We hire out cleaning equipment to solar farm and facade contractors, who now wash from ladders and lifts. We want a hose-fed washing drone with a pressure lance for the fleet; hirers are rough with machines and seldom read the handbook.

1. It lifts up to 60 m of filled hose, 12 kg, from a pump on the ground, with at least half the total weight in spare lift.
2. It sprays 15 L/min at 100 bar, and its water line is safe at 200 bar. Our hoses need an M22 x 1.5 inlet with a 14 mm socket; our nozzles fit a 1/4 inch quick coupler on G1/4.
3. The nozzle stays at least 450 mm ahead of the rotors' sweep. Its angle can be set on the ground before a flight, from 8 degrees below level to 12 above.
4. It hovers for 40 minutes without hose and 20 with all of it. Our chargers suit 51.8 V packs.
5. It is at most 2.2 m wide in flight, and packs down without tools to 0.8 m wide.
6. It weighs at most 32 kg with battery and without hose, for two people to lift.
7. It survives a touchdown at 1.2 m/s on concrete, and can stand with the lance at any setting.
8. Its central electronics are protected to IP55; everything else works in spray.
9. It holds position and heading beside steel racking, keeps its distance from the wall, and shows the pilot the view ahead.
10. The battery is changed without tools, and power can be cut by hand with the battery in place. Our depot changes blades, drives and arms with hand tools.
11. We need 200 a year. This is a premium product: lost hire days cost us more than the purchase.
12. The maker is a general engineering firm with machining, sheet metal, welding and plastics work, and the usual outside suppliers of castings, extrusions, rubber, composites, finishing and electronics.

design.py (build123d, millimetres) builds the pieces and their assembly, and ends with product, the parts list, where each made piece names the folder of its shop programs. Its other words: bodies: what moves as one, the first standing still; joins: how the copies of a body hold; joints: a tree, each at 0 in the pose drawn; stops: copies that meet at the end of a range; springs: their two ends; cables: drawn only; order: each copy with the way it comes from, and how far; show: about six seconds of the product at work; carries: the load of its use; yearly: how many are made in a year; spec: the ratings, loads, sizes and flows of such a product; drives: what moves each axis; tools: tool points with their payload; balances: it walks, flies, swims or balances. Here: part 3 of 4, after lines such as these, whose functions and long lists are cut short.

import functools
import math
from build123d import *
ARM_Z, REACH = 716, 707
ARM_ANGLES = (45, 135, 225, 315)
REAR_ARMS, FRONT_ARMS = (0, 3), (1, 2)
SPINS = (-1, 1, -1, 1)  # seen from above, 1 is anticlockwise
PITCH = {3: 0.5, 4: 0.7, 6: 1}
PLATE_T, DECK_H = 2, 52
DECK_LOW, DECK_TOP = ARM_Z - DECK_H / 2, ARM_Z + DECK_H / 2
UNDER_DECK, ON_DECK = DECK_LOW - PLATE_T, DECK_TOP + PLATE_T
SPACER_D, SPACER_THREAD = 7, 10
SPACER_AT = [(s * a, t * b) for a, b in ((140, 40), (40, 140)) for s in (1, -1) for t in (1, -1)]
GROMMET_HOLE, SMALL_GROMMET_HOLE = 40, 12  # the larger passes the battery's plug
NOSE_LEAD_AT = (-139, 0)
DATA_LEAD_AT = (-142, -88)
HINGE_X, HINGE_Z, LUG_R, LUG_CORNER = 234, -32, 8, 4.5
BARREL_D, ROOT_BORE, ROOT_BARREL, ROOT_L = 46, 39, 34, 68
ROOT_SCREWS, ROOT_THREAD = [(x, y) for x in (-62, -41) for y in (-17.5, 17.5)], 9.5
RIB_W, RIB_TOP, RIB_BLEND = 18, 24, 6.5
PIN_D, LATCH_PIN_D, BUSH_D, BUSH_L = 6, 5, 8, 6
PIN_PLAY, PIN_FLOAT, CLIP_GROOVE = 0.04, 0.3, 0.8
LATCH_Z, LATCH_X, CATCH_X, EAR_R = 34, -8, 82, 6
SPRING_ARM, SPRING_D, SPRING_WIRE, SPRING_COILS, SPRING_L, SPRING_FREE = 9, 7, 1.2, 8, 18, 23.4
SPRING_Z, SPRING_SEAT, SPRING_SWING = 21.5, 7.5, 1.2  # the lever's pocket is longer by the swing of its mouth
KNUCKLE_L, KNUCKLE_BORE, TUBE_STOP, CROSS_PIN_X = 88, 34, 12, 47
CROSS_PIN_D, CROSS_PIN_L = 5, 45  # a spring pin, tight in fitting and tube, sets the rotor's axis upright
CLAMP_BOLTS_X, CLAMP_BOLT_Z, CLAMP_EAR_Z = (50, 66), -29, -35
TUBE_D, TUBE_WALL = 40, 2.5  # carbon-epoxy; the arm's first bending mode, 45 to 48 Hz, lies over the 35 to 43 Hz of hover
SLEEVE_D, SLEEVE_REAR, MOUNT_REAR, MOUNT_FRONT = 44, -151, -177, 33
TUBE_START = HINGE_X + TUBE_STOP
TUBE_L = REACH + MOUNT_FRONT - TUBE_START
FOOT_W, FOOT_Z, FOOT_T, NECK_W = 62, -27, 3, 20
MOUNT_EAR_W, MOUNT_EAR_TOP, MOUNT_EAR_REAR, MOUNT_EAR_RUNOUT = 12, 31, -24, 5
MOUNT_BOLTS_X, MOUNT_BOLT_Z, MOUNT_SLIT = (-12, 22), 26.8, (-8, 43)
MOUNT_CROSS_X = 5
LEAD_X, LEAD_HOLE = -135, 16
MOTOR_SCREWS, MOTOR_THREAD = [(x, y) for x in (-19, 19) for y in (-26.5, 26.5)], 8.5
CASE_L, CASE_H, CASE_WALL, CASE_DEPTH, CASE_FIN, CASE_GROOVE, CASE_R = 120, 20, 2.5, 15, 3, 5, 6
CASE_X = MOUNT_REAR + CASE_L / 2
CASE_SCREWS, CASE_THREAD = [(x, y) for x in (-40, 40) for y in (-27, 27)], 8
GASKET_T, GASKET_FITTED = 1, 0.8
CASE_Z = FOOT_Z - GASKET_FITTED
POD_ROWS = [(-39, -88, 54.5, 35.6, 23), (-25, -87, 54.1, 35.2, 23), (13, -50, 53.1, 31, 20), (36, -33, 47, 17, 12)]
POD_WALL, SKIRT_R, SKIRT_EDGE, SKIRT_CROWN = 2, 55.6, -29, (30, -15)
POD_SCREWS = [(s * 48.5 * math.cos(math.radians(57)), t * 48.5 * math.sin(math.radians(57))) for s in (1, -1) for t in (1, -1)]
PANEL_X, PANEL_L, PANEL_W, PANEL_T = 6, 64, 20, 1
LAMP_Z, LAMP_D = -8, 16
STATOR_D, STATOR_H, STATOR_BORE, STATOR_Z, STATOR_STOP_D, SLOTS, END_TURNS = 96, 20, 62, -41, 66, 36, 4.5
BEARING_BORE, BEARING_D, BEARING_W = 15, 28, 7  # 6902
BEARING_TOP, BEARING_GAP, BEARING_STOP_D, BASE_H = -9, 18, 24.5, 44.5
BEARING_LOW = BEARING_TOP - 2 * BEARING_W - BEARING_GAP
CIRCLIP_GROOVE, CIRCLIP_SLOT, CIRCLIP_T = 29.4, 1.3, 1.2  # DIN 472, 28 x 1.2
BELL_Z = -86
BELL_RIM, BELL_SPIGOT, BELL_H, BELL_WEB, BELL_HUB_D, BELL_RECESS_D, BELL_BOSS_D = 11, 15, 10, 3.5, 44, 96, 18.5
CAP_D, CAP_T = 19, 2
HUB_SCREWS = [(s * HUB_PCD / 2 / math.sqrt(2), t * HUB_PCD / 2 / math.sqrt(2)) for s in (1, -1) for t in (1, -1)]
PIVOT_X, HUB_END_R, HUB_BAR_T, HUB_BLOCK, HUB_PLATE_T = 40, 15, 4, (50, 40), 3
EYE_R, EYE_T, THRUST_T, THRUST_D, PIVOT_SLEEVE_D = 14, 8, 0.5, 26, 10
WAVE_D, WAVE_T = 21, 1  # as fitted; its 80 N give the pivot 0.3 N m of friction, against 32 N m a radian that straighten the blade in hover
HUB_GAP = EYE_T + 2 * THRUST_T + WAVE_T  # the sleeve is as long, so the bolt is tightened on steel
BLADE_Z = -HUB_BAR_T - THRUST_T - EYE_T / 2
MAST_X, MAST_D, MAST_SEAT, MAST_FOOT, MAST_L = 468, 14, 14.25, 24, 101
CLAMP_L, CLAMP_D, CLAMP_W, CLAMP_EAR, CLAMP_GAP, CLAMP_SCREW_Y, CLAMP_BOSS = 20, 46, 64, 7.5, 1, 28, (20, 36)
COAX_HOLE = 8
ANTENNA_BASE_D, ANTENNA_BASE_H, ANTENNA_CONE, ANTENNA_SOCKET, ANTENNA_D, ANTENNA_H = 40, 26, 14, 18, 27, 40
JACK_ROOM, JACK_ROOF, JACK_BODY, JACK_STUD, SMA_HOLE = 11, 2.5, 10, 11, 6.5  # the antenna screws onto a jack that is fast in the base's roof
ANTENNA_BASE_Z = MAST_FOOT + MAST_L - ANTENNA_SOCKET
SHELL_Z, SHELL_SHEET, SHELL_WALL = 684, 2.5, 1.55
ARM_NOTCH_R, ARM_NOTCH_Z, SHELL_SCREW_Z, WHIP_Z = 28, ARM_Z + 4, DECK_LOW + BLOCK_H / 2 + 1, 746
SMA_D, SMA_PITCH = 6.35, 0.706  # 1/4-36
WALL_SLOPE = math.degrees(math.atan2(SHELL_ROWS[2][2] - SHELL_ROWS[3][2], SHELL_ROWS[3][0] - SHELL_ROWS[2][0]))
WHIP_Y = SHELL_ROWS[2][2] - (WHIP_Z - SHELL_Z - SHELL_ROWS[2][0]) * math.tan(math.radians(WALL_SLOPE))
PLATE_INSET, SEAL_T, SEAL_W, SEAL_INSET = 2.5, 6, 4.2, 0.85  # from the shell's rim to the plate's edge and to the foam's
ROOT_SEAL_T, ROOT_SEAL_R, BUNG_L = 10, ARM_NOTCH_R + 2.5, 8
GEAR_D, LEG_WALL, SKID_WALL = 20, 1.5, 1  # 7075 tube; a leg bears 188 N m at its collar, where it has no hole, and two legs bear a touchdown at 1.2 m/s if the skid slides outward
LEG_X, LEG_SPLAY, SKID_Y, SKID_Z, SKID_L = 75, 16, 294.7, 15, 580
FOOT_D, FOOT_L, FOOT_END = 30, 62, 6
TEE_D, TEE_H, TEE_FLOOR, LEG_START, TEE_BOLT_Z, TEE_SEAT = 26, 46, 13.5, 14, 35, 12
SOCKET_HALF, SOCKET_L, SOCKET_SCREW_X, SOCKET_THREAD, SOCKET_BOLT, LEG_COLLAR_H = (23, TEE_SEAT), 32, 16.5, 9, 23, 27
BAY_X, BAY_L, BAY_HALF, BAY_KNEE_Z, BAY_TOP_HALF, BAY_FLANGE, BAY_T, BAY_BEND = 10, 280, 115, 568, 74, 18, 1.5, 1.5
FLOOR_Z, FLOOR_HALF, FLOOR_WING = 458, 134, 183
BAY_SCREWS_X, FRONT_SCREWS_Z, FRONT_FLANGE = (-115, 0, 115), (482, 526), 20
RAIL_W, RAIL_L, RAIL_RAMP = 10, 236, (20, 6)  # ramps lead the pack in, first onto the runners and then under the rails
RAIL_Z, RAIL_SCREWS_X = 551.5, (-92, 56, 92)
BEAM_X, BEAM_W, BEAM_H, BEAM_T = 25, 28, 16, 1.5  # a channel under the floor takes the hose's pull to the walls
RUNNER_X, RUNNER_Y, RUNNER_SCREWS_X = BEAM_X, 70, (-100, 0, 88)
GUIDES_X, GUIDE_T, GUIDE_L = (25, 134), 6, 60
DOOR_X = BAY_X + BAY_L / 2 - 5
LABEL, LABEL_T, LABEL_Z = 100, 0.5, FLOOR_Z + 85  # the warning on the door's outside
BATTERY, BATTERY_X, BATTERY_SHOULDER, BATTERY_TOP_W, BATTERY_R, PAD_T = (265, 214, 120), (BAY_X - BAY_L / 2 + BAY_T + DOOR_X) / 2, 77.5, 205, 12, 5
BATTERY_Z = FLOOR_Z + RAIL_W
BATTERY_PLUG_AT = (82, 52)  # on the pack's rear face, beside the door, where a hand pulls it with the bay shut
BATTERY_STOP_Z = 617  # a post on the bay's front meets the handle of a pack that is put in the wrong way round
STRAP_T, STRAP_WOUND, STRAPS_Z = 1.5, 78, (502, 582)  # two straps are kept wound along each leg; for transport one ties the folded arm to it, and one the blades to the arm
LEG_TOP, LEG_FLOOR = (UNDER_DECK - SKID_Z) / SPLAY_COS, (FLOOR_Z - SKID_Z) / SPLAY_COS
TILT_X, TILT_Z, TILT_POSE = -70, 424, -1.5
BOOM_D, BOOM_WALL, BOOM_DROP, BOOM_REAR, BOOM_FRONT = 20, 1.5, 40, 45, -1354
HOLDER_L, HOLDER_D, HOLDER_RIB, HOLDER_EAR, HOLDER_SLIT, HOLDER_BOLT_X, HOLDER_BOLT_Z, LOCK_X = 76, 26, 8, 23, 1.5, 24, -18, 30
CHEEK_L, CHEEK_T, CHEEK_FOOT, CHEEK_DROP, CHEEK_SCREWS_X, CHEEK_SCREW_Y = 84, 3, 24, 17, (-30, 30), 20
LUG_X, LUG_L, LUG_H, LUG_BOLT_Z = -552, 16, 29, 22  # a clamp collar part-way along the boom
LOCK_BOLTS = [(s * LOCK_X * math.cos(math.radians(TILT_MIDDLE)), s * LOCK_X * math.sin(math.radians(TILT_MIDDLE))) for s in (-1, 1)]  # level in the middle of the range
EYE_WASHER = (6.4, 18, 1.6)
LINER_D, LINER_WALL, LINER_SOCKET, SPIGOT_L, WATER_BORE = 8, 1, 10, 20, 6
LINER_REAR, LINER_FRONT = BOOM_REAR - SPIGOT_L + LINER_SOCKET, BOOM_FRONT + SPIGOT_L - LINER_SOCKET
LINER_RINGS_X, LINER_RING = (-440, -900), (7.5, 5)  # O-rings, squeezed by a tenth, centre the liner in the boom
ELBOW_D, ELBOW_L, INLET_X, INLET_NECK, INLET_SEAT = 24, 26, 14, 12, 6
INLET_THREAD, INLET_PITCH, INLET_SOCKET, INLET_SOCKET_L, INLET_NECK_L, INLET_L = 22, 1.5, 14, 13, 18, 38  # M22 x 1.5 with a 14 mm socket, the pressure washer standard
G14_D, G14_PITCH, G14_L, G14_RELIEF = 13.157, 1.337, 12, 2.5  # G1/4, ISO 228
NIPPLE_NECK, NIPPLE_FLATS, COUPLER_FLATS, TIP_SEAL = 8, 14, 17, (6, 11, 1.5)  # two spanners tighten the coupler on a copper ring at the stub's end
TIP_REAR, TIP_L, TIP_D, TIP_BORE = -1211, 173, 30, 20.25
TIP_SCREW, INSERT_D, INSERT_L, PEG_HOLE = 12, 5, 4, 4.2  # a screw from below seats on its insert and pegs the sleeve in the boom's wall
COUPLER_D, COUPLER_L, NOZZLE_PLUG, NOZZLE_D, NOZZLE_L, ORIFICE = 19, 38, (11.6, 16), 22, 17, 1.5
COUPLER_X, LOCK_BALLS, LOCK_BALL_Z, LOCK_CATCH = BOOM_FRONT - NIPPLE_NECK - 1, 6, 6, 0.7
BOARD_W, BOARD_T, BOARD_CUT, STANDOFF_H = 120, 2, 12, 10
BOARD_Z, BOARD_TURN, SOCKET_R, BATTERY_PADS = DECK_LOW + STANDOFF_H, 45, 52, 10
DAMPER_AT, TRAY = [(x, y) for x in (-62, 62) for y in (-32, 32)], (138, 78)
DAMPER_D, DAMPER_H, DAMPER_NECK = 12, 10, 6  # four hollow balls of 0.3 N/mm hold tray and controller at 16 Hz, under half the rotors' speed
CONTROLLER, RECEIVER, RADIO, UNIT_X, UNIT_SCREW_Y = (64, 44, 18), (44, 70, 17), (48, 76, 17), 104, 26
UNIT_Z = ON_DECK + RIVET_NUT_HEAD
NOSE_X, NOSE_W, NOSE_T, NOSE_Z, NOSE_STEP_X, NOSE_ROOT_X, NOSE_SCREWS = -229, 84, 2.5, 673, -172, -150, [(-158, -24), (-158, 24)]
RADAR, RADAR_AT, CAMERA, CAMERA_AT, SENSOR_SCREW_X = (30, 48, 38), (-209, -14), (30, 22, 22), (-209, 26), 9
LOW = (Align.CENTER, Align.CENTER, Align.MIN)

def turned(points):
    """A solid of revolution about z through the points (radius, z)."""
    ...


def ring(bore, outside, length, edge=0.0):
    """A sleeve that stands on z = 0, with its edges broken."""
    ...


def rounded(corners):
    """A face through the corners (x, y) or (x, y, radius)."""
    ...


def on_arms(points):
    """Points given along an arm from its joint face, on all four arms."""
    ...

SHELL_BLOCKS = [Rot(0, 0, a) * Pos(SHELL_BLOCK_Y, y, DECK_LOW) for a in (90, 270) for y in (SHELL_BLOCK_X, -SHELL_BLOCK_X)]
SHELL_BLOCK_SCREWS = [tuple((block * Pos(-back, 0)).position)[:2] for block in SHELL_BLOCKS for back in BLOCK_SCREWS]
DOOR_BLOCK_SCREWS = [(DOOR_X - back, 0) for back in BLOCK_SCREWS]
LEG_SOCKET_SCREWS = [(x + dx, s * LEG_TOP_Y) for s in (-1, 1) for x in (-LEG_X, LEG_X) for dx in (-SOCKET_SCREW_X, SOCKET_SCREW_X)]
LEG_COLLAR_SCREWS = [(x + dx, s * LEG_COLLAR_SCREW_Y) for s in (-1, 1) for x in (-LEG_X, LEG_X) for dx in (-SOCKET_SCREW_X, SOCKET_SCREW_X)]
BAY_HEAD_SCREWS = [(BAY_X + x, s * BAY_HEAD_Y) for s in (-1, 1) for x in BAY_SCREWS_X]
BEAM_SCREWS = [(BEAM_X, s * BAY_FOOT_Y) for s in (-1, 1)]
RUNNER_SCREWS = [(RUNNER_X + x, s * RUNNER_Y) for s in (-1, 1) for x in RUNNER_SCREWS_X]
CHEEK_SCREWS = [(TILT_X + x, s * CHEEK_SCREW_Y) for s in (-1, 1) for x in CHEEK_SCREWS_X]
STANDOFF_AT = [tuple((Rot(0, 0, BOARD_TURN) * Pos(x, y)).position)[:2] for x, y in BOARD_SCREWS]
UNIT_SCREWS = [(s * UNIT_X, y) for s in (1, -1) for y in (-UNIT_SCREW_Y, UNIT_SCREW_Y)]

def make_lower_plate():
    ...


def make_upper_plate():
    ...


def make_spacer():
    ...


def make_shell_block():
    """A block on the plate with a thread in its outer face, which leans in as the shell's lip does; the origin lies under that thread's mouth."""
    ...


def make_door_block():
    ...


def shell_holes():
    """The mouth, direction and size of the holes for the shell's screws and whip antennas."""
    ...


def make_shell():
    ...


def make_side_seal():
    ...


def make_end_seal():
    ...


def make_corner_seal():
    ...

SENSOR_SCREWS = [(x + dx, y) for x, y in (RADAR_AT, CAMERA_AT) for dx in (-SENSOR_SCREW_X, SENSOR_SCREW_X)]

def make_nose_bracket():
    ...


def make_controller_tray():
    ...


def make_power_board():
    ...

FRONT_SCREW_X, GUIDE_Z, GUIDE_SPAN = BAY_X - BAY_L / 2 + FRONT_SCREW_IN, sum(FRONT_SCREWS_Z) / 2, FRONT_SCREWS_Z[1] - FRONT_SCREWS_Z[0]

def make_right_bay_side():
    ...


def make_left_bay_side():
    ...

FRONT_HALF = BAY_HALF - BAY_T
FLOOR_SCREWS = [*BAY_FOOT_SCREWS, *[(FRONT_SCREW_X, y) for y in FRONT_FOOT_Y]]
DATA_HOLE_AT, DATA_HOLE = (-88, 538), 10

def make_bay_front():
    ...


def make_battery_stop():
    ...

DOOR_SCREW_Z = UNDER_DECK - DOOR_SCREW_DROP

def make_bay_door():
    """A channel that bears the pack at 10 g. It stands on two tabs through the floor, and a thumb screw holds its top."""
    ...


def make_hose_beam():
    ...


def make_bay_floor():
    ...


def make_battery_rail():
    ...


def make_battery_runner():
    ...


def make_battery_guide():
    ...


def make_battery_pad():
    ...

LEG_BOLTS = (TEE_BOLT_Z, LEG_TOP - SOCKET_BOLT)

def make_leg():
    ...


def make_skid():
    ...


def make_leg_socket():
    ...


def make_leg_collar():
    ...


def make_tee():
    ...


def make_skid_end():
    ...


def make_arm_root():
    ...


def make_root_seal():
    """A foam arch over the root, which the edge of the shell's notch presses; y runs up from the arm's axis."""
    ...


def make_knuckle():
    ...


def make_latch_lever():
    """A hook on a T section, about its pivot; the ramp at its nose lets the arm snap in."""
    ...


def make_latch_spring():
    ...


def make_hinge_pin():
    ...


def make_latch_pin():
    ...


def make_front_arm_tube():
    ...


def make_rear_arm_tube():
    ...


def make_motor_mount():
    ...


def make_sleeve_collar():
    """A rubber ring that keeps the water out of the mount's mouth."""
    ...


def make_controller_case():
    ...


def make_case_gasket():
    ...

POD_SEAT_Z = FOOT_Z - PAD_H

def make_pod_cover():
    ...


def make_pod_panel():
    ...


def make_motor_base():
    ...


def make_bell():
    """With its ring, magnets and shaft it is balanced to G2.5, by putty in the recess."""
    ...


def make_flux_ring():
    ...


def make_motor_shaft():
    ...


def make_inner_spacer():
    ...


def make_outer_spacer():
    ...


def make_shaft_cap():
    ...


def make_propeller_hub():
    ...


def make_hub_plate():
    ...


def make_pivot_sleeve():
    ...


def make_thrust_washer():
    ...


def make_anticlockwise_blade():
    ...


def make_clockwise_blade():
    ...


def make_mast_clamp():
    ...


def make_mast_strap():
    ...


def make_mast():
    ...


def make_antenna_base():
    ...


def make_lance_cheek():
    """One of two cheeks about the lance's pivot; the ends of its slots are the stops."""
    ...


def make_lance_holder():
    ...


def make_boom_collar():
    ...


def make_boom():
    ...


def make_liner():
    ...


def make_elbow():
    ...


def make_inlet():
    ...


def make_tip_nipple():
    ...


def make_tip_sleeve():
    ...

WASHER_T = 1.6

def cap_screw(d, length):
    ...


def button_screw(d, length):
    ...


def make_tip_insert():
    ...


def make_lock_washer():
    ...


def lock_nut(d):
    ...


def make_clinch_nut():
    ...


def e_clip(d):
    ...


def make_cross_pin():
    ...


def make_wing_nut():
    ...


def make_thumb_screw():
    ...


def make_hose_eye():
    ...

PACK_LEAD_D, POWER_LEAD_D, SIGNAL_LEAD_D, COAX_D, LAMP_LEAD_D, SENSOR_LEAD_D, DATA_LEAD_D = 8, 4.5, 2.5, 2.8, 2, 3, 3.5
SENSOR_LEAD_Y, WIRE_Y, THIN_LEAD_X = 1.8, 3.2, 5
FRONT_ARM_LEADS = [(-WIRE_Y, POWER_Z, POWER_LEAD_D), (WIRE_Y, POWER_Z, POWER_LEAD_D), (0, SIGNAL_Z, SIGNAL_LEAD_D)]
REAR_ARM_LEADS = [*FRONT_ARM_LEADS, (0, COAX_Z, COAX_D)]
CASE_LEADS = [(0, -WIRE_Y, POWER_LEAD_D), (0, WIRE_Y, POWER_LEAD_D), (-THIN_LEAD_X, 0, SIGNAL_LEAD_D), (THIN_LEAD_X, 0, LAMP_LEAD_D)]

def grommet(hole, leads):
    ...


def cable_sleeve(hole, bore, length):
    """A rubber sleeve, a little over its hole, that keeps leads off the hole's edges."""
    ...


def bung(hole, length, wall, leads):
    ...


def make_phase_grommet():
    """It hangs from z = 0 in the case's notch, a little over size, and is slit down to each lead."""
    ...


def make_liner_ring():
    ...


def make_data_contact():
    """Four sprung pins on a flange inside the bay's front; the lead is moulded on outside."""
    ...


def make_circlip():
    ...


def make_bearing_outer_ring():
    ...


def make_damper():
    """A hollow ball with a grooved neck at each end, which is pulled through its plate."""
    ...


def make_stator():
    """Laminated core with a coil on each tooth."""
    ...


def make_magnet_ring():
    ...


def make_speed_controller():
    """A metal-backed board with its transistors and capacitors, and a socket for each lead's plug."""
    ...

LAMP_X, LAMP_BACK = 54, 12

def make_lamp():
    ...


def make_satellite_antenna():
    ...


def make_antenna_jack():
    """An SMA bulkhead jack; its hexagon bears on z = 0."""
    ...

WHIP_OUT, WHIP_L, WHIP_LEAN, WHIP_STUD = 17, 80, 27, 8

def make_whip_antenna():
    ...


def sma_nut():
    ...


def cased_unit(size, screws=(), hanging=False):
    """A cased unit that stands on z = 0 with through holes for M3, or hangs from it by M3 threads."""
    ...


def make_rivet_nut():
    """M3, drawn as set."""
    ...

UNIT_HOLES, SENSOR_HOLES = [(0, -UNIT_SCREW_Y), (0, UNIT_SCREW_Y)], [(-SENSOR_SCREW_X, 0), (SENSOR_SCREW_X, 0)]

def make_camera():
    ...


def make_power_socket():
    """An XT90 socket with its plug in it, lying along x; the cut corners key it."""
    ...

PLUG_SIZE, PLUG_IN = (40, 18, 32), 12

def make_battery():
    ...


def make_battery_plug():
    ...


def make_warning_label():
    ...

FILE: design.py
def make_quick_coupler():
    """G1/4 at the rear, a 1/4 inch ball-lock socket at the front."""
    r, floor, (plug, depth) = COUPLER_D / 2, G14_L - 1 + TIP_SEAL[2], NOZZLE_PLUG
    with BuildPart() as coupler:
        add(turned([(G14_D / 2, 0), (r - 0.5, 0), (r - 0.5, 18), (r - 1.5, 18), (r - 1.5, 21), (r, 21), (r, COUPLER_L - 1), (r - 1, COUPLER_L), (plug / 2, COUPLER_L), (plug / 2, COUPLER_L - depth),
                    (WATER_BORE / 2, COUPLER_L - depth), (WATER_BORE / 2, floor), (G14_D / 2, floor)]))
        with GridLocations(0, COUPLER_FLATS + 4, 1, 2):
            Box(COUPLER_D, 4, 12, align=LOW, mode=Mode.SUBTRACT)
        with Locations((0, 0, COUPLER_L - LOCK_BALL_Z)), PolarLocations(plug / 2 + 1.5 - LOCK_CATCH, LOCK_BALLS):
            Sphere(1.5)
    return coupler.part


def make_nozzle():
    plug, depth = NOZZLE_PLUG
    with BuildPart() as nozzle:
        with BuildSketch(Plane.XZ):
            add(rounded([(WATER_BORE / 2, -depth), (plug / 2 - 1, -depth), (plug / 2, 2 - depth), (plug / 2, -LOCK_BALL_Z - 1.4), (plug / 2 - LOCK_CATCH - 0.1, -LOCK_BALL_Z - 0.7),
                         (plug / 2 - LOCK_CATCH - 0.1, 0.7 - LOCK_BALL_Z), (plug / 2, 1.4 - LOCK_BALL_Z), (plug / 2, 2), (NOZZLE_D / 2, 2, 2), (NOZZLE_D / 2, NOZZLE_L - 4, 4), (6.5, NOZZLE_L + 2), (4, NOZZLE_L + 2), (4, NOZZLE_L - 4),
                         (ORIFICE / 2, NOZZLE_L - 4), (ORIFICE / 2, NOZZLE_L - 7), (WATER_BORE / 2, NOZZLE_L - 10)]))
        revolve(axis=Axis.Z)
        groove = Plane.XZ * rounded([(0, NOZZLE_L - 5.6), (0.9, NOZZLE_L - 4), (-0.9, NOZZLE_L - 4)])  # it spreads the jet into a level fan
        extrude(groove, amount=3.5, both=True, mode=Mode.SUBTRACT)
    return nozzle.part


# ---------------------------------------------------------------- places

def facing(at, way):
    """The place at a point whose z points along way; a screw's head stands on that side."""
    return Plane(origin=at, z_dir=way).location


UP, DOWN, AHEAD, BACK, LEFT, RIGHT = (0, 0, 1), (0, 0, -1), (-1, 0, 0), (1, 0, 0), (0, -1, 0), (0, 1, 0)
OUT, IN = BACK, AHEAD  # along an arm
ARMS = [Rot(0, 0, a) * Pos(0, 0, ARM_Z) for a in ARM_ANGLES]
HINGES = [arm * Pos(HINGE_X, 0, 0) for arm in ARMS]
PODS = [arm * Pos(REACH, 0, 0) for arm in ARMS]
MOTORS = [pod * Pos(0, 0, FOOT_Z) for pod in PODS]
CASES = [pod * Pos(CASE_X, 0, CASE_Z) for pod in PODS]
ROTORS = [Pos((pod * Pos(0, 0, BELL_Z)).position) for pod in PODS]
PIVOTS = [[rotor * Rot(0, 0, a) * Pos(PIVOT_X, 0, BLADE_Z) for a in (0, 180)] for rotor in ROTORS]
MASTS = [ARMS[i] * Pos(MAST_X, 0, 0) for i in REAR_ARMS]
SKIDS = [Rot(0, 0, a) * Pos(0, -SKID_Y, SKID_Z) * Rot(-LEG_SPLAY, 0, 0) for a in (0, 180)]
LEGS = [skid * Pos(x, 0, 0) for skid in SKIDS for x in (-LEG_X, LEG_X)]
LANCE = Pos(TILT_X, 0, TILT_Z) * Rot(0, TILT_POSE, 0)
BOARD = Pos(0, 0, BOARD_Z) * Rot(0, 0, BOARD_TURN)
WHIPS = [Rot(0, 0, a) * Pos(0, -WHIP_Y, WHIP_Z) * Rot(90 - WALL_SLOPE, 0, 0) for a in (0, 180)]
TRAY_Z = ON_DECK + DAMPER_H
RAIL_SCREWS = [(x, s, RAIL_Z) for s in (-1, 1) for x in RAIL_SCREWS_X]
FRONT_SCREWS = [(FRONT_SCREW_X, s, z) for s in (-1, 1) for z in FRONT_SCREWS_Z]
LEG_BOLT_SEATS = [(0, TEE_SEAT), *zip(LEG_BOLTS, (TEE_SEAT, SOCKET_HALF[1]))]
UNDER_FLOOR, ANTENNA_Z = FLOOR_Z - PLATE_T, ANTENNA_BASE_Z + ANTENNA_BASE_H + ANTENNA_CONE
HOSE_EYE_Z = UNDER_FLOOR - BEAM_T - EYE_WASHER[2]
PLUG = Pos(BATTERY_X + BATTERY[0] / 2 - PLUG_IN, BATTERY_PLUG_AT[0], BATTERY_Z + BATTERY_PLUG_AT[1])
CHEEK_Y = HOLDER_RIB / 2 + CHEEK_T
BOOM_BOLTS = [(-HOLDER_BOLT_X, HOLDER_BOLT_Z), (HOLDER_BOLT_X, HOLDER_BOLT_Z), (LUG_X, LUG_BOLT_Z)]


def on_boom(x):
    """A place on the boom's axis whose z points ahead."""
    return LANCE * Pos(x, 0, -BOOM_DROP) * Rot(0, -90, 0)


if __name__ == "__main__":
    m3x6, m3x8, m3x10, m4x10, m4x12 = (button_screw(d, length) for d, length in ((3, 6), (3, 8), (3, 10), (4, 10), (4, 12)))
    m4_nut, m6_nut, m6_washer, clinch_nut = lock_nut(4), lock_nut(6), ring(6.4, 12, WASHER_T), make_clinch_nut()

    def copies(piece, places):
        return [place * piece for place in places]

    assembly = Compound(children=[
        Pos(0, 0, UNDER_DECK) * make_lower_plate(),  # Lower plate-1
        Pos(0, 0, DECK_TOP) * make_upper_plate(),  # Upper plate-1
        *copies(make_arm_root(), HINGES),  # Arm root
        *copies(m4x10, [facing((p.X, p.Y, z), way) for z, way in ((UNDER_DECK, DOWN), (ON_DECK, UP)) for p in on_arms(ROOT_SCREWS)]),  # Root screw
        *copies(make_spacer(), [Pos(x, y, DECK_LOW) for x, y in SPACER_AT]),  # Spacer
        *copies(m3x8, [facing((x, y, z), way) for z, way in ((UNDER_DECK, DOWN), (ON_DECK, UP)) for x, y in SPACER_AT]),  # Spacer screw
        *copies(make_shell_block(), SHELL_BLOCKS),  # Shell block
        Pos(DOOR_X, 0, UNDER_DECK) * Rot(180, 0, 0) * make_door_block(),  # Door block-1
        *copies(m3x10, [*[facing((x, y, UNDER_DECK), DOWN) for x, y in SHELL_BLOCK_SCREWS], *[Pos(x, y, DECK_LOW) for x, y in DOOR_BLOCK_SCREWS]]),  # Block screw
        *copies(make_side_seal(), [Rot(0, 0, a) * Pos(0, 0, DECK_LOW) for a in (0, 180)]),  # Side seal
        *copies(make_end_seal(), [Rot(0, 0, a) * Pos(0, 0, DECK_LOW) for a in (0, 180)]),  # End seal
        *copies(make_corner_seal(), [Rot(0, 0, a) * Pos(0, 0, DECK_LOW + z) * Rot(0, over, 0) for a in (0, 180) for z, over in ((0, 0), (SEAL_T, 180))]),  # Corner seal
        *copies(make_root_seal(), [hinge * Plane.YZ.offset(-ROOT_BARREL).location for hinge in HINGES]),  # Root seal
        *copies(bung(ROOT_BORE, BUNG_L, 2.5, FRONT_ARM_LEADS), [HINGES[i] * Plane.YZ.offset(-ROOT_L).location for i in FRONT_ARMS]),  # Front root bung
        *copies(bung(ROOT_BORE, BUNG_L, 2.5, REAR_ARM_LEADS), [HINGES[i] * Plane.YZ.offset(-ROOT_L).location for i in REAR_ARMS]),  # Rear root bung
        Pos(0, 0, SHELL_Z) * make_shell(),  # Shell-1
        *copies(m3x8, [facing(Vector(at) + (0, 0, SHELL_Z), -Vector(along)) for at, along, _ in shell_holes()[:4]]),  # Shell screw
        *copies(make_whip_antenna(), WHIPS),  # Whip antenna
        *copies(sma_nut(), [whip * facing((0, 0, -SHELL_WALL), DOWN) for whip in WHIPS]),  # Whip nut
        Pos(0, 0, DECK_LOW) * grommet(GROMMET_HOLE, [(0, s * BATTERY_PADS, PACK_LEAD_D) for s in (-1, 1)]),  # Battery lead grommet-1
        Pos(*NOSE_LEAD_AT, DECK_LOW) * grommet(SMALL_GROMMET_HOLE, [(0, s * SENSOR_LEAD_Y, SENSOR_LEAD_D) for s in (-1, 1)]),  # Sensor lead grommet-1
        Pos(*DATA_LEAD_AT, DECK_LOW) * grommet(SMALL_GROMMET_HOLE, [(0, 0, DATA_LEAD_D)]),  # Data lead grommet-1

        *copies(ring(3, 6, STANDOFF_H), [Pos(x, y, DECK_LOW) for x, y in STANDOFF_AT]),  # Standoff
        *copies(m3x6, [facing((x, y, z), way) for z, way in ((UNDER_DECK, DOWN), (BOARD_Z + BOARD_T, UP)) for x, y in STANDOFF_AT]),  # Standoff screw
        BOARD * make_power_board(),  # Power board-1
        *copies(make_power_socket(), [Rot(0, 0, a) * Pos(SOCKET_R, 0, BOARD_Z + BOARD_T) for a in ARM_ANGLES]),  # Power socket
        *copies(make_damper(), [Pos(x, y, ON_DECK) for x, y in DAMPER_AT]),  # Damper
        Pos(0, 0, TRAY_Z) * make_controller_tray(),  # Controller tray-1
        Pos(0, 0, TRAY_Z + PLATE_T) * cased_unit(CONTROLLER),  # Flight controller-1
        *copies(make_rivet_nut(), [Pos(x, y, ON_DECK) for x, y in UNIT_SCREWS]),  # Rivet nut
        Pos(UNIT_X, 0, UNIT_Z) * cased_unit(RECEIVER, UNIT_HOLES),  # RTK receiver-1
        Pos(-UNIT_X, 0, UNIT_Z) * cased_unit(RADIO, UNIT_HOLES),  # Radio-1
        *copies(cap_screw(3, 25), [Pos(x, y, UNIT_Z + RADIO[2]) for x, y in UNIT_SCREWS]),  # Unit screw
        *copies(m3x6, [Pos(x, y, NOSE_Z) for x, y in SENSOR_SCREWS]),  # Sensor screw
        make_nose_bracket(),  # Nose bracket-1
        *copies(m4x10, [Pos(x, y, DECK_LOW) for x, y in NOSE_SCREWS]),  # Nose screw
        *copies(m4_nut, [facing((x, y, UNDER_DECK - NOSE_T), DOWN) for x, y in NOSE_SCREWS]),  # Nose nut
        Pos(*RADAR_AT, NOSE_Z - NOSE_T) * cased_unit(RADAR, SENSOR_HOLES, True),  # Radar-1
        Pos(*CAMERA_AT, NOSE_Z - NOSE_T) * make_camera(),  # Camera-1

        Pos(BAY_X, 0, 0) * Rot(0, 0, 180) * make_left_bay_side(),  # Left bay side-1
        Pos(BAY_X, 0, 0) * make_right_bay_side(),  # Right bay side-1
        Pos(BAY_X - BAY_L / 2, 0, 0) * make_bay_front(),  # Bay front-1
        facing((BAY_X - BAY_L / 2 + BAY_T, *DATA_HOLE_AT), BACK) * make_data_contact(),  # Data contact-1
        Pos(0, 0, FLOOR_Z - PLATE_T) * make_bay_floor(),  # Bay floor-1
        facing((BAY_X - BAY_L / 2 + BAY_T, 0, BATTERY_STOP_Z), BACK) * make_battery_stop(),  # Battery stop-1
        facing((BAY_X - BAY_L / 2, 0, BATTERY_STOP_Z), AHEAD) * m3x8,  # Stop screw-1
        Pos(BEAM_X, 0, UNDER_FLOOR) * make_hose_beam(),  # Hose beam-1
        *copies(m4x12, [Pos(x, y, FLOOR_Z + BAY_T) for x, y in BEAM_SCREWS]),  # Beam screw
        *copies(m4_nut, [facing((x, y, UNDER_FLOOR - BEAM_T), DOWN) for x, y in BEAM_SCREWS]),  # Beam nut
        Pos(DOOR_X, 0, 0) * make_bay_door(),  # Bay door-1
        Pos(DOOR_X + BAY_T, 0, LABEL_Z) * Rot(0, 90, 0) * make_warning_label(),  # Warning label-1
        facing((DOOR_X + BAY_T, 0, DOOR_SCREW_Z), BACK) * make_thumb_screw(),  # Door screw-1
        *copies(clinch_nut, [*[facing((x, y, UNDER_DECK - BAY_T), DOWN) for x, y in BAY_HEAD_SCREWS], *[facing((x, s * (FRONT_HALF - BAY_T), z), (0, -s, 0)) for x, s, z in FRONT_SCREWS]]),  # Clinch nut
        *copies(button_screw(4, 6), [*[Pos(x, y, DECK_LOW) for x, y in BAY_HEAD_SCREWS], *[facing((x, s * BAY_HALF, z), (0, s, 0)) for x, s, z in FRONT_SCREWS]]),  # Bay screw
        *copies(m4x10, [Pos(x, y, FLOOR_Z + BAY_T) for x, y in FLOOR_SCREWS]),  # Floor screw
        *copies(m4x12, [facing((x, y, FLOOR_Z - PLATE_T - CHEEK_T), DOWN) for x, y in CHEEK_SCREWS]),  # Cheek screw
        *copies(m4_nut, [*[facing((x, y, FLOOR_Z - PLATE_T), DOWN) for x, y in FLOOR_SCREWS], *[Pos(x, y, FLOOR_Z) for x, y in CHEEK_SCREWS]]),  # Floor nut
        *copies(make_battery_rail(), [Pos(0, s * (FRONT_HALF - RAIL_W / 2), RAIL_Z) for s in (-1, 1)]),  # Battery rail
        *copies(make_battery_runner(), [Pos(RUNNER_X, s * RUNNER_Y, FLOOR_Z + RAIL_W / 2) for s in (-1, 1)]),  # Battery runner
        *copies(m4x10, [*[facing((x, s * BAY_HALF, z), (0, s, 0)) for x, s, z in RAIL_SCREWS], *[facing((x, y, UNDER_FLOOR - BEAM_T * (x == BEAM_X)), DOWN) for x, y in RUNNER_SCREWS]]),  # Rail screw
        *copies(make_battery_guide(), [Pos(x, s * FRONT_HALF, GUIDE_Z) * Rot(s * 90, 0, 0) for s in (-1, 1) for x in GUIDES_X]),  # Battery guide

        *copies(button_screw(4, 6), [facing((x, s * BAY_HALF, z), (0, s, 0)) for s in (-1, 1) for x in GUIDES_X for z in FRONT_SCREWS_Z]),  # Guide screw
        *copies(make_battery_pad(), [Pos(x, 0, BATTERY_Z + 45) * Rot(0, turn, 0) for x, turn in ((BAY_X - BAY_L / 2 + BAY_T, 90), (DOOR_X, -90))]),  # Battery pad
        Pos(BATTERY_X, 0, BATTERY_Z) * make_battery(),  # Battery-1
        PLUG * make_battery_plug(),  # Battery plug-1
        Pos(BEAM_X, 0, HOSE_EYE_Z) * Rot(180, 0, 90) * make_hose_eye(),  # Hose eye-1
        Pos(BEAM_X, 0, HOSE_EYE_Z) * ring(*EYE_WASHER),  # Hose eye washer-1
        Pos(BEAM_X, 0, FLOOR_Z) * m6_nut,  # Hose eye nut-1

        *copies(make_leg_socket(), [leg * Pos(0, 0, LEG_TOP) for leg in LEGS]),  # Leg socket
        *copies(m4x10, [Pos(x, y, DECK_LOW) for x, y in LEG_SOCKET_SCREWS]),  # Socket screw
        *copies(make_leg_collar(), [leg * Pos(0, 0, LEG_FLOOR) for leg in LEGS]),  # Leg collar
        *copies(button_screw(4, 35), [Pos(x, y, FLOOR_Z + LEG_COLLAR_H) for x, y in LEG_COLLAR_SCREWS]),  # Collar screw
        *copies(m4_nut, [facing((x, y, FLOOR_Z - PLATE_T), DOWN) for x, y in LEG_COLLAR_SCREWS]),  # Collar nut
        *copies(make_leg(), LEGS),  # Leg
        *copies(ring(GEAR_D, GEAR_D + 2 * STRAP_T, STRAP_WOUND), [leg * Pos(0, 0, z) for leg in LEGS for z in STRAPS_Z]),  # Transport strap
        *copies(make_tee(), LEGS),  # Tee
        *copies(make_skid(), [skid * Rot(0, 90, 0) for skid in SKIDS]),  # Skid
        *copies(make_skid_end(), [skid * facing((s * (SKID_L / 2 + FOOT_END - FOOT_L), 0, 0), (s, 0, 0)) for skid in SKIDS for s in (-1, 1)]),  # Skid end
        *copies(button_screw(4, 30), [leg * facing((0, -seat, z), LEFT) for leg in LEGS for z, seat in LEG_BOLT_SEATS]),  # Leg bolt
        *copies(m4_nut, [leg * facing((0, seat, z), RIGHT) for leg in LEGS for z, seat in LEG_BOLT_SEATS]),  # Leg nut

        *copies(make_knuckle(), HINGES),  # Knuckle
        *copies(ring(PIN_D, BUSH_D, BUSH_L, 0.2), [hinge * facing((0, s * RIB_W / 2, HINGE_Z), (0, -s, 0)) for hinge in HINGES for s in (-1, 1)]),  # Hinge bush
        *copies(make_hinge_pin(), [hinge * facing((0, -BARREL_D / 2, HINGE_Z), LEFT) for hinge in HINGES]),  # Hinge pin
        *copies(e_clip(PIN_D), [hinge * Pos(0, BARREL_D / 2 + PIN_FLOAT + 0.05, HINGE_Z) * Rot(-90, 0, -90) for hinge in HINGES]),  # Hinge clip
        *copies(make_latch_lever(), [hinge * Pos(LATCH_X, 0, LATCH_Z) for hinge in HINGES]),  # Latch lever
        *copies(make_latch_spring(), [hinge * Pos(LATCH_X - SPRING_ARM, 0, SPRING_Z) for hinge in HINGES]),  # Latch spring
        *copies(make_latch_pin(), [hinge * facing((x, -RIB_W / 2, LATCH_Z), LEFT) for hinge in HINGES for x in (LATCH_X, CATCH_X)]),  # Latch pin
        *copies(e_clip(LATCH_PIN_D), [hinge * Pos(x, RIB_W / 2 + PIN_FLOAT + 0.05, LATCH_Z) * Rot(-90, 0, turn) for hinge in HINGES for x, turn in ((LATCH_X, 180), (CATCH_X, 180))]),  # Latch clip
        *copies(make_cross_pin(), [hinge * facing((CROSS_PIN_X, 0, 0), LEFT) for hinge in HINGES]),  # Cross pin
        *copies(cap_screw(4, 25), [hinge * facing((x, -RIB_W / 2, CLAMP_BOLT_Z), LEFT) for hinge in HINGES for x in CLAMP_BOLTS_X]),  # Knuckle bolt
        *copies(m4_nut, [hinge * facing((x, RIB_W / 2, CLAMP_BOLT_Z), RIGHT) for hinge in HINGES for x in CLAMP_BOLTS_X]),  # Knuckle nut
        *copies(make_front_arm_tube(), [ARMS[i] * Pos(TUBE_START, 0, 0) for i in FRONT_ARMS]),  # Front arm tube
        *copies(make_rear_arm_tube(), [ARMS[i] * Pos(TUBE_START, 0, 0) for i in REAR_ARMS]),  # Rear arm tube
        *copies(make_mast_clamp(), MASTS),  # Mast clamp
        *copies(make_mast_strap(), [mast * Rot(180, 0, 0) for mast in MASTS]),  # Mast strap
        *copies(cap_screw(3, 14), [mast * Pos(0, s * CLAMP_SCREW_Y, CLAMP_EAR) for mast in MASTS for s in (-1, 1)]),  # Mast screw
        *copies(cable_sleeve(COAX_HOLE, 6, 6), [mast * facing((0, 0, MAST_FOOT), DOWN) for mast in MASTS]),  # Coax sleeve
        *copies(make_mast(), [mast * Pos(0, 0, MAST_FOOT) for mast in MASTS]),  # Mast
        *copies(make_antenna_base(), [mast * Pos(0, 0, ANTENNA_BASE_Z) for mast in MASTS]),  # Antenna base
        *copies(make_antenna_jack(), [mast * Pos(0, 0, ANTENNA_Z - JACK_ROOF) for mast in MASTS]),  # Antenna jack
        *copies(sma_nut(), [mast * Pos(0, 0, ANTENNA_Z) for mast in MASTS]),  # Antenna nut
        *copies(make_satellite_antenna(), [mast * Pos(0, 0, ANTENNA_Z) for mast in MASTS]),  # Satellite antenna

        *copies(make_motor_mount(), PODS),  # Motor mount
        *copies(make_sleeve_collar(), [pod * facing((SLEEVE_REAR, 0, 0), IN) for pod in PODS]),  # Sleeve collar
        *copies(cap_screw(4, 18), [pod * facing((x, -MOUNT_EAR_W / 2, MOUNT_BOLT_Z), LEFT) for pod in PODS for x in MOUNT_BOLTS_X]),  # Mount bolt
        *copies(m4_nut, [pod * facing((x, MOUNT_EAR_W / 2, MOUNT_BOLT_Z), RIGHT) for pod in PODS for x in MOUNT_BOLTS_X]),  # Mount nut
        *copies(make_cross_pin(), [pod * facing((MOUNT_CROSS_X, 0, 0), LEFT) for pod in PODS]),  # Mount cross pin
        *copies(make_controller_case(), CASES),  # Controller case
        *copies(bung(LEAD_HOLE, 10, 1, CASE_LEADS), [pod * Pos(LEAD_X, 0, FOOT_Z) for pod in PODS]),  # Case bung
        *copies(make_phase_grommet(), [case * Pos((CASE_L - CASE_WALL) / 2, 0, 0) for case in CASES]),  # Phase grommet
        *copies(make_case_gasket(), [case * Pos(0, 0, (GASKET_FITTED - GASKET_T) / 2) for case in CASES]),  # Case gasket
        *copies(make_speed_controller(), [case * Pos(0, 0, -CASE_DEPTH) for case in CASES]),  # Speed controller
        *copies(cap_screw(3, 10), [pod * Pos(CASE_X + x, y, FOOT_Z + FOOT_T) for pod in PODS for x, y in CASE_SCREWS]),  # Case screw
        *copies(make_pod_cover(), PODS),  # Pod cover
        *copies(make_pod_panel(), [pod * Pos(PANEL_X, 0, POD_ROWS[-1][0] - PANEL_T) for pod in PODS]),  # Pod panel
        *copies(make_lamp(), [pod * facing((LAMP_X, 0, LAMP_Z), OUT) for pod in PODS]),  # Lamp
        *copies(m3x6, [pod * Pos(x, y, POD_SEAT_Z + POD_WALL) for pod in PODS for x, y in POD_SCREWS]),  # Pod screw

        *copies(make_motor_base(), MOTORS),  # Motor base
        *copies(cap_screw(4, 10), [motor * Pos(x, y, FOOT_T) for motor in MOTORS for x, y in MOTOR_SCREWS]),  # Motor screw
        *copies(make_stator(), [motor * Pos(0, 0, STATOR_Z) for motor in MOTORS]),  # Stator
        *copies(make_bearing_outer_ring(), [motor * Pos(0, 0, z) for motor in MOTORS for z in (BEARING_TOP - BEARING_W, BEARING_LOW)]),  # Bearing outer ring
        *copies(ring(BEARING_BORE, 19.2, BEARING_W), [motor * Pos(0, 0, z) for motor in MOTORS for z in (BEARING_TOP - BEARING_W, BEARING_LOW)]),  # Bearing inner ring
        *copies(make_outer_spacer(), [motor * Pos(0, 0, BEARING_LOW + BEARING_W) for motor in MOTORS]),  # Outer spacer
        *copies(make_inner_spacer(), [motor * Pos(0, 0, BEARING_LOW + BEARING_W) for motor in MOTORS]),  # Inner spacer
        *copies(make_circlip(), [motor * Pos(0, 0, BEARING_LOW - CIRCLIP_SLOT) for motor in MOTORS]),  # Circlip
        *copies(make_bell(), ROTORS),  # Bell
        *copies(make_flux_ring(), [rotor * Pos(0, 0, BELL_RIM) for rotor in ROTORS]),  # Flux ring
        *copies(make_magnet_ring(), [motor * Pos(0, 0, STATOR_Z) for motor in MOTORS]),  # Magnet ring
        *copies(make_motor_shaft(), ROTORS),  # Motor shaft
        *copies(make_shaft_cap(), [motor * Pos(0, 0, BEARING_TOP) for motor in MOTORS]),  # Shaft cap
        *copies(button_screw(6, 12), [motor * Pos(0, 0, BEARING_TOP + CAP_T) for motor in MOTORS]),  # Shaft screw

        *copies(make_propeller_hub(), ROTORS),  # Propeller hub
        *copies(make_hub_plate(), [rotor * Pos(0, 0, -HUB_BAR_T - HUB_GAP - HUB_PLATE_T) for rotor in ROTORS]),  # Hub plate
        *copies(cap_screw(4, 25), [rotor * facing((x, y, -HUB_BAR_T - HUB_GAP - HUB_PLATE_T), DOWN) for rotor in ROTORS for x, y in HUB_SCREWS]),  # Hub screw
        *copies(make_anticlockwise_blade(), [pivot for pair, spin in zip(PIVOTS, SPINS) if spin > 0 for pivot in pair]),  # Anticlockwise blade
        *copies(make_clockwise_blade(), [pivot for pair, spin in zip(PIVOTS, SPINS) if spin < 0 for pivot in pair]),  # Clockwise blade
        *copies(make_pivot_sleeve(), [pivot * Pos(0, 0, -HUB_BAR_T - HUB_GAP - BLADE_Z) for pair in PIVOTS for pivot in pair]),  # Pivot sleeve
        *copies(make_thrust_washer(), [pivot * Pos(0, 0, z) for pair in PIVOTS for pivot in pair for z in (EYE_T / 2, -EYE_T / 2 - THRUST_T)]),  # Thrust washer
        *copies(ring(PIVOT_SLEEVE_D + 0.5, WAVE_D, WAVE_T), [pivot * Pos(0, 0, -HUB_BAR_T - HUB_GAP - BLADE_Z) for pair in PIVOTS for pivot in pair]),  # Wave washer
        *copies(button_screw(6, 25), [pivot * Pos(0, 0, -BLADE_Z) for pair in PIVOTS for pivot in pair]),  # Blade bolt
        *copies(m6_nut, [pivot * facing((0, 0, -HUB_BAR_T - HUB_GAP - HUB_PLATE_T - BLADE_Z), DOWN) for pair in PIVOTS for pivot in pair]),  # Blade nut

        *copies(make_lance_cheek(), [Pos(TILT_X, 0, TILT_Z) * Rot(0, 0, a) for a in (180, 0)]),  # Lance cheek
        LANCE * Pos(0, 0, -BOOM_DROP) * make_lance_holder(),  # Lance holder-1
        *copies(cap_screw(6, 25), [LANCE * facing((x, -CHEEK_Y, z), LEFT) for x, z in ((0, 0), *LOCK_BOLTS)]),  # Tilt bolt
        *copies(m6_washer, [LANCE * facing((x, CHEEK_Y, z), RIGHT) for x, z in ((0, 0), *LOCK_BOLTS)]),  # Tilt washer
        LANCE * facing((0, CHEEK_Y + WASHER_T, 0), RIGHT) * m6_nut,  # Tilt nut-1
        *copies(make_lock_washer(), [LANCE * facing((x, CHEEK_Y + WASHER_T, z), RIGHT) for x, z in LOCK_BOLTS]),  # Lock washer
        *copies(make_wing_nut(), [LANCE * Pos(x, CHEEK_Y + 2 * WASHER_T, z) * Rot(-90, 0, 0) for x, z in LOCK_BOLTS]),  # Wing nut
        *copies(cap_screw(4, 16), [LANCE * facing((x, -HOLDER_RIB / 2 - 1, z - BOOM_DROP), LEFT) for x, z in BOOM_BOLTS]),  # Holder bolt
        *copies(m4_nut, [LANCE * facing((x, HOLDER_RIB / 2 + 1, z - BOOM_DROP), RIGHT) for x, z in BOOM_BOLTS]),  # Holder nut
        on_boom(BOOM_REAR) * make_boom(),  # Boom-1
        LANCE * Pos(LUG_X, 0, -BOOM_DROP) * make_boom_collar(),  # Boom collar-1
        on_boom(LINER_REAR) * make_liner(),  # Liner-1
        *copies(make_liner_ring(), [on_boom(x) for x in LINER_RINGS_X]),  # Liner ring
        on_boom(BOOM_REAR) * make_elbow(),  # Elbow-1
        on_boom(BOOM_REAR + INLET_X) * facing((-INLET_SEAT, 0, 0), AHEAD) * make_inlet(),  # Inlet-1
        on_boom(BOOM_FRONT) * make_tip_nipple(),  # Tip nipple-1
        on_boom(TIP_REAR) * make_tip_sleeve(),  # Tip sleeve-1
        on_boom(TIP_REAR - TIP_SCREW) * facing((-TIP_D / 2, 0, 0), AHEAD) * make_tip_insert(),  # Tip insert-1
        on_boom(TIP_REAR - TIP_SCREW) * facing((-TIP_D / 2, 0, 0), AHEAD) * button_screw(4, 8),  # Tip screw-1
        on_boom(BOOM_FRONT - NIPPLE_NECK - G14_L) * ring(*TIP_SEAL),  # Tip seal-1
        on_boom(COUPLER_X) * make_quick_coupler(),  # Quick coupler-1
        on_boom(COUPLER_X - COUPLER_L) * make_nozzle(),  # Nozzle-1
    ])


# ---------------------------------------------------------------- product

def made(material, finish, *names, **more):
    return {name: {"folder": name.lower().replace(" ", "_"), "material": material, "finish": finish, **more} for name in names}


def standard(size, *names, finish="stainless steel"):
    return {name: {"bought": size, "finish": finish} for name in names}


def unit(name, sold_as, material, finish, grams, **more):
    return {name: {"bought": sold_as, "material": material, "finish": finish, "grams": grams, **more}}


def thread(d, start, end, male=False, pitch=None):
    return {"male": male, "d": d, "pitch": pitch or PITCH[d], "from": start, "to": end}


def each(name, first=1, last=None):
    return [f"{name}-{k}" for k in range(first, (last or first) + 1)]


def of(i, *names, n=1):
    """The copies on arm, leg or skid i of pieces that each has n times."""
    return [f"{name}-{i * n + k + 1}" for name in names for k in range(n)]


def spot(place, x=0.0, y=0.0, z=0.0):
    return [round(v, 3) for v in (place * Pos(x, y, z)).position]


def way(place, direction):
    return [round(v, 6) for v in (place * Pos(*direction)).position - place.position]


def put(names, direction=None, travel=40, place=Location(), **more):
    return {"put": names, **({"from": way(place, direction), "travel": travel} if direction else {}), **more}


def group(name, steps, *how):
    return [{"group": name, "steps": steps}, put([f"@{name}"], *how)]


def tube_of(i):
    return f"Rear arm tube-{REAR_ARMS.index(i) + 1}" if i in REAR_ARMS else f"Front arm tube-{FRONT_ARMS.index(i) + 1}"


def bung_of(i):
    return f"Rear root bung-{REAR_ARMS.index(i) + 1}" if i in REAR_ARMS else f"Front root bung-{FRONT_ARMS.index(i) + 1}"


def blades_of(i):
    return of(i // 2, "Anticlockwise blade" if SPINS[i] > 0 else "Clockwise blade", n=2)


BLACK, SLATE, STEEL = "#1c1d21 anodised", "#2e3240 anodised", "stainless steel"
MOTOR_NAME = "frameless brushless outrunner motor 9620, 36 slots, 42 poles, 100 KV, 14S, 7 N m peak"
TUBE_NAME = f"roll-wrapped carbon tube {TUBE_D} x {TUBE_D - 2 * TUBE_WALL:g}, 125 GPa lengthwise, cut to {TUBE_L} and drilled"
PIN_NAME = f"slotted spring pin ISO 8752 {CROSS_PIN_D} x {CROSS_PIN_L}"
BLADE_NAME = "folding propeller blade 36 x 13 inch, carbon-epoxy on a foam core, 10 mm eye, 4,000 rpm and 220 N, in balanced pairs"
PIECES = {
    **made("aluminium 7075-T6", BLACK, "Lower plate", "Upper plate", "Bay floor", "Controller tray", "Hub plate", "Leg"),
    **made("aluminium 7075-T6", SLATE, "Skid"),
    **made("aluminium 5052-H32", BLACK, "Left bay side", "Right bay side", "Bay front", "Bay door", "Hose beam", "Lance cheek"),
    **made("aluminium 5052-H32", "#565b6b anodised", "Nose bracket"),
    **made("aluminium 6061-T6", BLACK, "Spacer", "Shell block", "Door block", "Leg socket", "Leg collar", "Tee", "Mast clamp", "Mast strap", "Mast",
           "Controller case", "Motor base", "Bell", "Propeller hub", "Lance holder", "Boom collar", "Battery guide"),
    **made("aluminium 6061-T6", BLACK, "Battery stop", folder="spacer"),
    **made("aluminium 6061-T6", SLATE, "Arm root", "Knuckle", "Latch lever", "Motor mount", "Boom"),
    **made("aluminium 6061-T6", "aluminium", "Inner spacer", "Outer spacer"),
    **made("stainless steel 303", STEEL, "Latch pin", "Pivot sleeve"),
    **made("stainless steel 420", STEEL, "Motor shaft", "Hinge pin"),
    **made("stainless spring steel 301", STEEL, "Latch spring"),
    **made("stainless steel 304", STEEL, "Shaft cap", "Liner", "Elbow", "Inlet", "Tip nipple"),
    **made("mild steel S235", "#8c8e90 nickel", "Flux ring"),
    **made("ASA", "#f2f3f8 plastic", "Shell"),
    **made("ASA", "#ff7f10 plastic", "Pod cover"),
    **made("ASA", "black plastic", "Antenna base"),
    **made("acrylic", "#2a1614 plastic", "Pod panel"),
    **made("acetal (POM)", "black plastic", "Battery rail", "Battery runner", "Tip sleeve", "Thrust washer"),
    **made("rubber EPDM", "black rubber", "Skid end", "Sleeve collar", "Case gasket"),
    **made("foam", "black foam", "Side seal", "End seal", "Corner seal", "Root seal", "Battery pad"),  # closed-cell
    **made("FR4", "green", "Power board"),
    **standard("ISO7380 M3x6", "Standoff screw", "Sensor screw", "Pod screw"),
    **standard("ISO4762 M3x25", "Unit screw"),
    **standard("ISO7380 M3x8", "Spacer screw", "Shell screw", "Stop screw"),
    **standard("ISO7380 M3x10", "Block screw"),
    **standard("ISO7380 M4x6", "Bay screw", "Guide screw"),
    **standard("ISO7380 M4x10", "Root screw", "Nose screw", "Floor screw", "Rail screw", "Socket screw"),
    **standard("ISO7380 M4x12", "Cheek screw", "Beam screw"),
    **standard("ISO7380 M4x30", "Leg bolt"),
    **standard("ISO7380 M4x35", "Collar screw"),
    **standard("ISO7380 M6x12", "Shaft screw"),
    **standard("ISO7380 M6x25", "Blade bolt"),
    **standard("ISO4762 M3x10", "Case screw"),
    **standard("ISO4762 M3x14", "Mast screw", finish="blackened steel"),
    **standard("ISO4762 M4x10", "Motor screw"),
    **standard("ISO4762 M4x16", "Holder bolt"),
    **standard("ISO4762 M4x18", "Mount bolt"),
    **standard("ISO4762 M4x25", "Knuckle bolt", "Hub screw", finish="blackened steel"),
    **standard("ISO4762 M6x25", "Tilt bolt"),
    **standard("ISO7380 M4x8", "Tip screw"),
    **standard("INSERT M4x4", "Tip insert", finish="brass"),
    **standard("ISO10511 M4", "Nose nut", "Floor nut", "Beam nut", "Collar nut", "Leg nut", "Mount nut", "Holder nut"),
    **standard("ISO10511 M4", "Knuckle nut", finish="blackened steel"),
    **standard("ISO7040 M6", "Hose eye nut", "Blade nut", "Tilt nut"),
    **standard("ISO7089 M6", "Tilt washer"),
    **standard("DIN315 M6", "Wing nut"),
    **standard("ORING 7.5x5", "Liner ring", finish="black rubber"),
    **standard("CLINCH M4", "Clinch nut"),
    **standard("DIN6799 5", "Hinge clip"),
    **standard("DIN6799 4", "Latch clip"),
    **standard("BEARING 6902", "Bearing outer ring", "Bearing inner ring"),  # stainless, with two rubber seals
    **unit("Front arm tube", f"{TUBE_NAME} for pins and leads", "carbon-epoxy", "#2e3240 plastic", 225),
    **unit("Rear arm tube", f"{TUBE_NAME} for pins, leads and a coaxial lead", "carbon-epoxy", "#2e3240 plastic", 225),
    **unit("Anticlockwise blade", f"{BLADE_NAME}, CCW", "carbon-epoxy", "#3a465e plastic", 90),
    **unit("Clockwise blade", f"{BLADE_NAME}, CW", "carbon-epoxy", "#3a465e plastic", 90),
    **unit("Wave washer", "wave spring washer 10.5 x 21 x 0.25, free height 1.8, 80 N at 1.0", "stainless spring steel", STEEL, 0.5),
    **unit("Cross pin", PIN_NAME, "stainless spring steel", STEEL, 4.2),
    **unit("Mount cross pin", PIN_NAME, "stainless spring steel", STEEL, 4.2),
    **unit("Transport strap", "back-to-back hook-and-loop strap 12 x 1.5 x 440", "fabric", "black fabric", 2.5),
    **unit("Tip seal", "flat sealing ring 6 x 11 x 1.5, soft copper, for a G1/4 socket", "copper", "copper", 0.9),
    **unit("Lock washer", "spring lock washer M6, DIN 127 B, 6.1 x 11.8 x 1.6", "stainless spring steel", STEEL, 0.9),
    **unit("Rivet nut", "blind rivet nut M3, flat head, sheet 0.5-2, steel", "zinc steel", "zinc steel", 0.9, set=True, threads=[thread(3, [0, 0, -3.2], [0, 0, -6.9])]),
    **unit("Circlip", "bore circlip DIN 472 28 x 1.2, groove 29.4 x 1.3", "spring steel", "blackened spring steel", 1.8, flexible=True),
    **unit("Hinge bush", "wrapped composite bush 6 x 8 x 6", "mild steel strip with sintered bronze and PTFE lining", "tin-plated steel", 1),
    **unit("Standoff", "aluminium round spacer M3 x 10, threaded, outside 6", "aluminium", "plain aluminium", 0.6, threads=[thread(3, [0, 0, 0], [0, 0, STANDOFF_H])]),
    **unit("Damper", "hollow silicone damper ball 12 x 10, 30 Shore A, 0.3 N/mm, for 6 mm holes in 2 mm plates", "silicone", "#3f6fc0 rubber", 0.8),
    **unit("Door screw", "knurled thumb screw M4 x 8, with collar, head 16 x 9.5, nylon locking patch", "stainless steel 303", STEEL, 8.4, threads=[thread(4, [0, 0, 0], [0, 0, -8], True)]),
    **unit("Hose eye", "eye bolt M6, 75 kg, stainless A2", "stainless steel 304", STEEL, 45, threads=[thread(6, [0, 0, -13], [0, 0, 0], True)]),
    **unit("Hose eye washer", "large washer ISO 7093 M6, 6.4 x 18 x 1.6", "stainless steel 304", STEEL, 2.8),
    **unit("Battery lead grommet", "split closed rubber grommet for a 40 mm hole, 40 x 32, 2 mm panel", "rubber", "black rubber", 6),
    **unit("Sensor lead grommet", "closed rubber grommet for a 12 mm hole, 12 x 8, 2 mm panel, pierced twice", "rubber", "black rubber", 1),
    **unit("Data lead grommet", "closed rubber grommet for a 12 mm hole, 12 x 8, 2 mm panel, pierced once", "rubber", "black rubber", 1),
    **unit("Front root bung", "split rubber membrane bung for a 39 mm bore, pierced three times", "rubber EPDM", "black rubber", 4.5),
    **unit("Rear root bung", "split rubber membrane bung for a 39 mm bore, pierced four times", "rubber EPDM", "black rubber", 4.5),
    **unit("Case bung", "split rubber membrane bung for a 16 mm bore, pierced four times", "rubber EPDM", "black rubber", 0.8),
    **unit("Data contact", "spring-pin panel connector, 4 pins, 2 mm stroke, IP67, for a 10 mm hole, with moulded lead", "PA6 and gilt brass", "black plastic", 3),
    **unit("Phase grommet", "slit rubber cable entry for a 20 x 10 notch, three 3 mm holes", "rubber EPDM", "black rubber", 0.9),
    **unit("Coax sleeve", "chloroprene cable sleeve 6 x 8.2 x 6", "rubber CR", "black rubber", 0.2),
    **unit("Stator", MOTOR_NAME, "electrical steel and varnished copper", "copper", 540),
    **unit("Magnet ring", MOTOR_NAME, "neodymium magnets", "nickel", 82),
    **unit("Speed controller", "potted brushless speed controller board, 14S, 150 A, sensorless, with bullet sockets and lamp output", "metal-backed circuit board", "#15502c plastic", 85),
    **unit("Lamp", "LED navigation lamp 12 V 2 W, 16 mm, sealed, with a 2-pin socket", "PC", "#d9dade plastic", 6),
    **unit("Satellite antenna", "helical RTK antenna 27 x 40, screw-on SMA plug with O-ring, IP67", "ASA", "black plastic", 22, threads=[thread(SMA_D, [0, 0, 3], [0, 0, JACK_STUD - JACK_ROOF + 0.5], pitch=SMA_PITCH)]),
    **unit("Antenna jack", "SMA bulkhead jack, 1/4-36, on an RG316 lead with an MMCX plug", "brass", "brass", 4, threads=[thread(SMA_D, [0, 0, 0], [0, 0, JACK_STUD], True, SMA_PITCH)]),
    **unit("Antenna nut", "SMA panel nut 1/4-36", "brass", "brass", 0.6, threads=[thread(SMA_D, [0, 0, 0], [0, 0, 2.5], pitch=SMA_PITCH)]),
    **unit("Whip antenna", "2.4 GHz elbow whip antenna with sealed SMA bulkhead, 1/4-36", "TPE on brass", "black plastic", 12, threads=[thread(SMA_D, [0, 0, 0], [0, 0, -WHIP_STUD], True, SMA_PITCH)]),
    **unit("Whip nut", "SMA panel nut 1/4-36", "brass", "brass", 0.6, threads=[thread(SMA_D, [0, 0, 0], [0, 0, 2.5], pitch=SMA_PITCH)]),
    **unit("Flight controller", "flight controller 5 V 2.5 W with inertial sensors and barometer", "aluminium case", "#30343c paint", 75),
    **unit("RTK receiver", "dual-antenna RTK receiver 5 V 1.5 W", "aluminium case", "aluminium", 55),
    **unit("Radio", "control and video radio 12 V 6 W", "aluminium case", "#44484f paint", 75),
    **unit("Radar", "60 GHz wall-following radar 12 V 2 W, IP67", "PC", "black plastic", 60, threads=[thread(3, [x, y, 0], [x, y, -6]) for x, y in SENSOR_HOLES]),
    **unit("Camera", "waterproof FPV camera 12 V 1.5 W, IP67", "PC", "black plastic", 25, threads=[thread(3, [x, y, 0], [x, y, -6]) for x, y in SENSOR_HOLES]),
    **unit("Power socket", "XT90PW board socket with plug, 45 A, 90 A peak", "PA6 and brass", "#e8c21a plastic", 17),
    **unit("Battery", "lithium battery pack 14S 51.8 V 45 Ah with protection board, fuse, thermistor, data pads and AS150U socket", "lithium pouch cells in a sealed PC case", "#24262b plastic", 9500),
    **unit("Battery plug", "AS150U anti-spark plug with sealing ring and angled hood, 150 A, 280 A peak", "PA6 and copper", "black plastic", 35),
    **unit("Warning label", "self-adhesive polycarbonate label 100 x 100 x 0.5, printed in symbols and words: can fall, keep everyone outside the barriers until the blades stand still; hold the arm as it folds", "PC", "#f5c211 plastic", 6),
    **unit("Quick coupler", "1/4 inch ball-lock quick coupler, G1/4 female, 17 across flats, 280 bar, with O-rings", "stainless steel 304", STEEL, 48, threads=[thread(G14_D, [0, 0, 0], [0, 0, G14_L - 1], pitch=G14_PITCH)]),
    **unit("Nozzle", "pressure washer fan nozzle 25 degrees, 1.5 mm, 1/4 inch quick plug, 280 bar", "stainless steel with a plastic guard", "#c0281e plastic", 16),
}

# Threads that the shop cuts.
for name, threads in {
    **dict.fromkeys(("Spacer", "Battery stop"), [thread(3, [0, 0, 0], [0, 0, SPACER_THREAD]), thread(3, [0, 0, DECK_H], [0, 0, DECK_H - SPACER_THREAD])]),
    "Inlet": [thread(INLET_THREAD, [0, 0, INLET_L], [0, 0, INLET_NECK_L], True, INLET_PITCH)],
    "Tip nipple": [thread(G14_D, [0, 0, NIPPLE_NECK + G14_L], [0, 0, NIPPLE_NECK + G14_RELIEF], True, G14_PITCH)],
}.items():
    PIECES[name]["threads"] = threads

BODIES, JOINS, JOINTS, STOPS, SPRINGS, DRIVES, CABLES, ARM_STEPS, PROPELLER_STEPS = {"frame": ["Lower plate-1"]}, [], [], [], [], [], [], [], []
FOLDED = []  # how each rotor and its blades are set before its arm folds
BLADE_STOWED, ROTORS_STOWED = 93, (45, 28, 45, 15)  # each pair of blades lies together, and passes over or under its neighbour


def cable(d, finish, *stretches):
    """Each stretch is a body, a place, and points with their directions in that place."""
    CABLES.append({"d": d, "finish": finish, "through": [[body, spot(place, *at), way(place, heading)] for body, place, points in stretches for at, heading in points]})
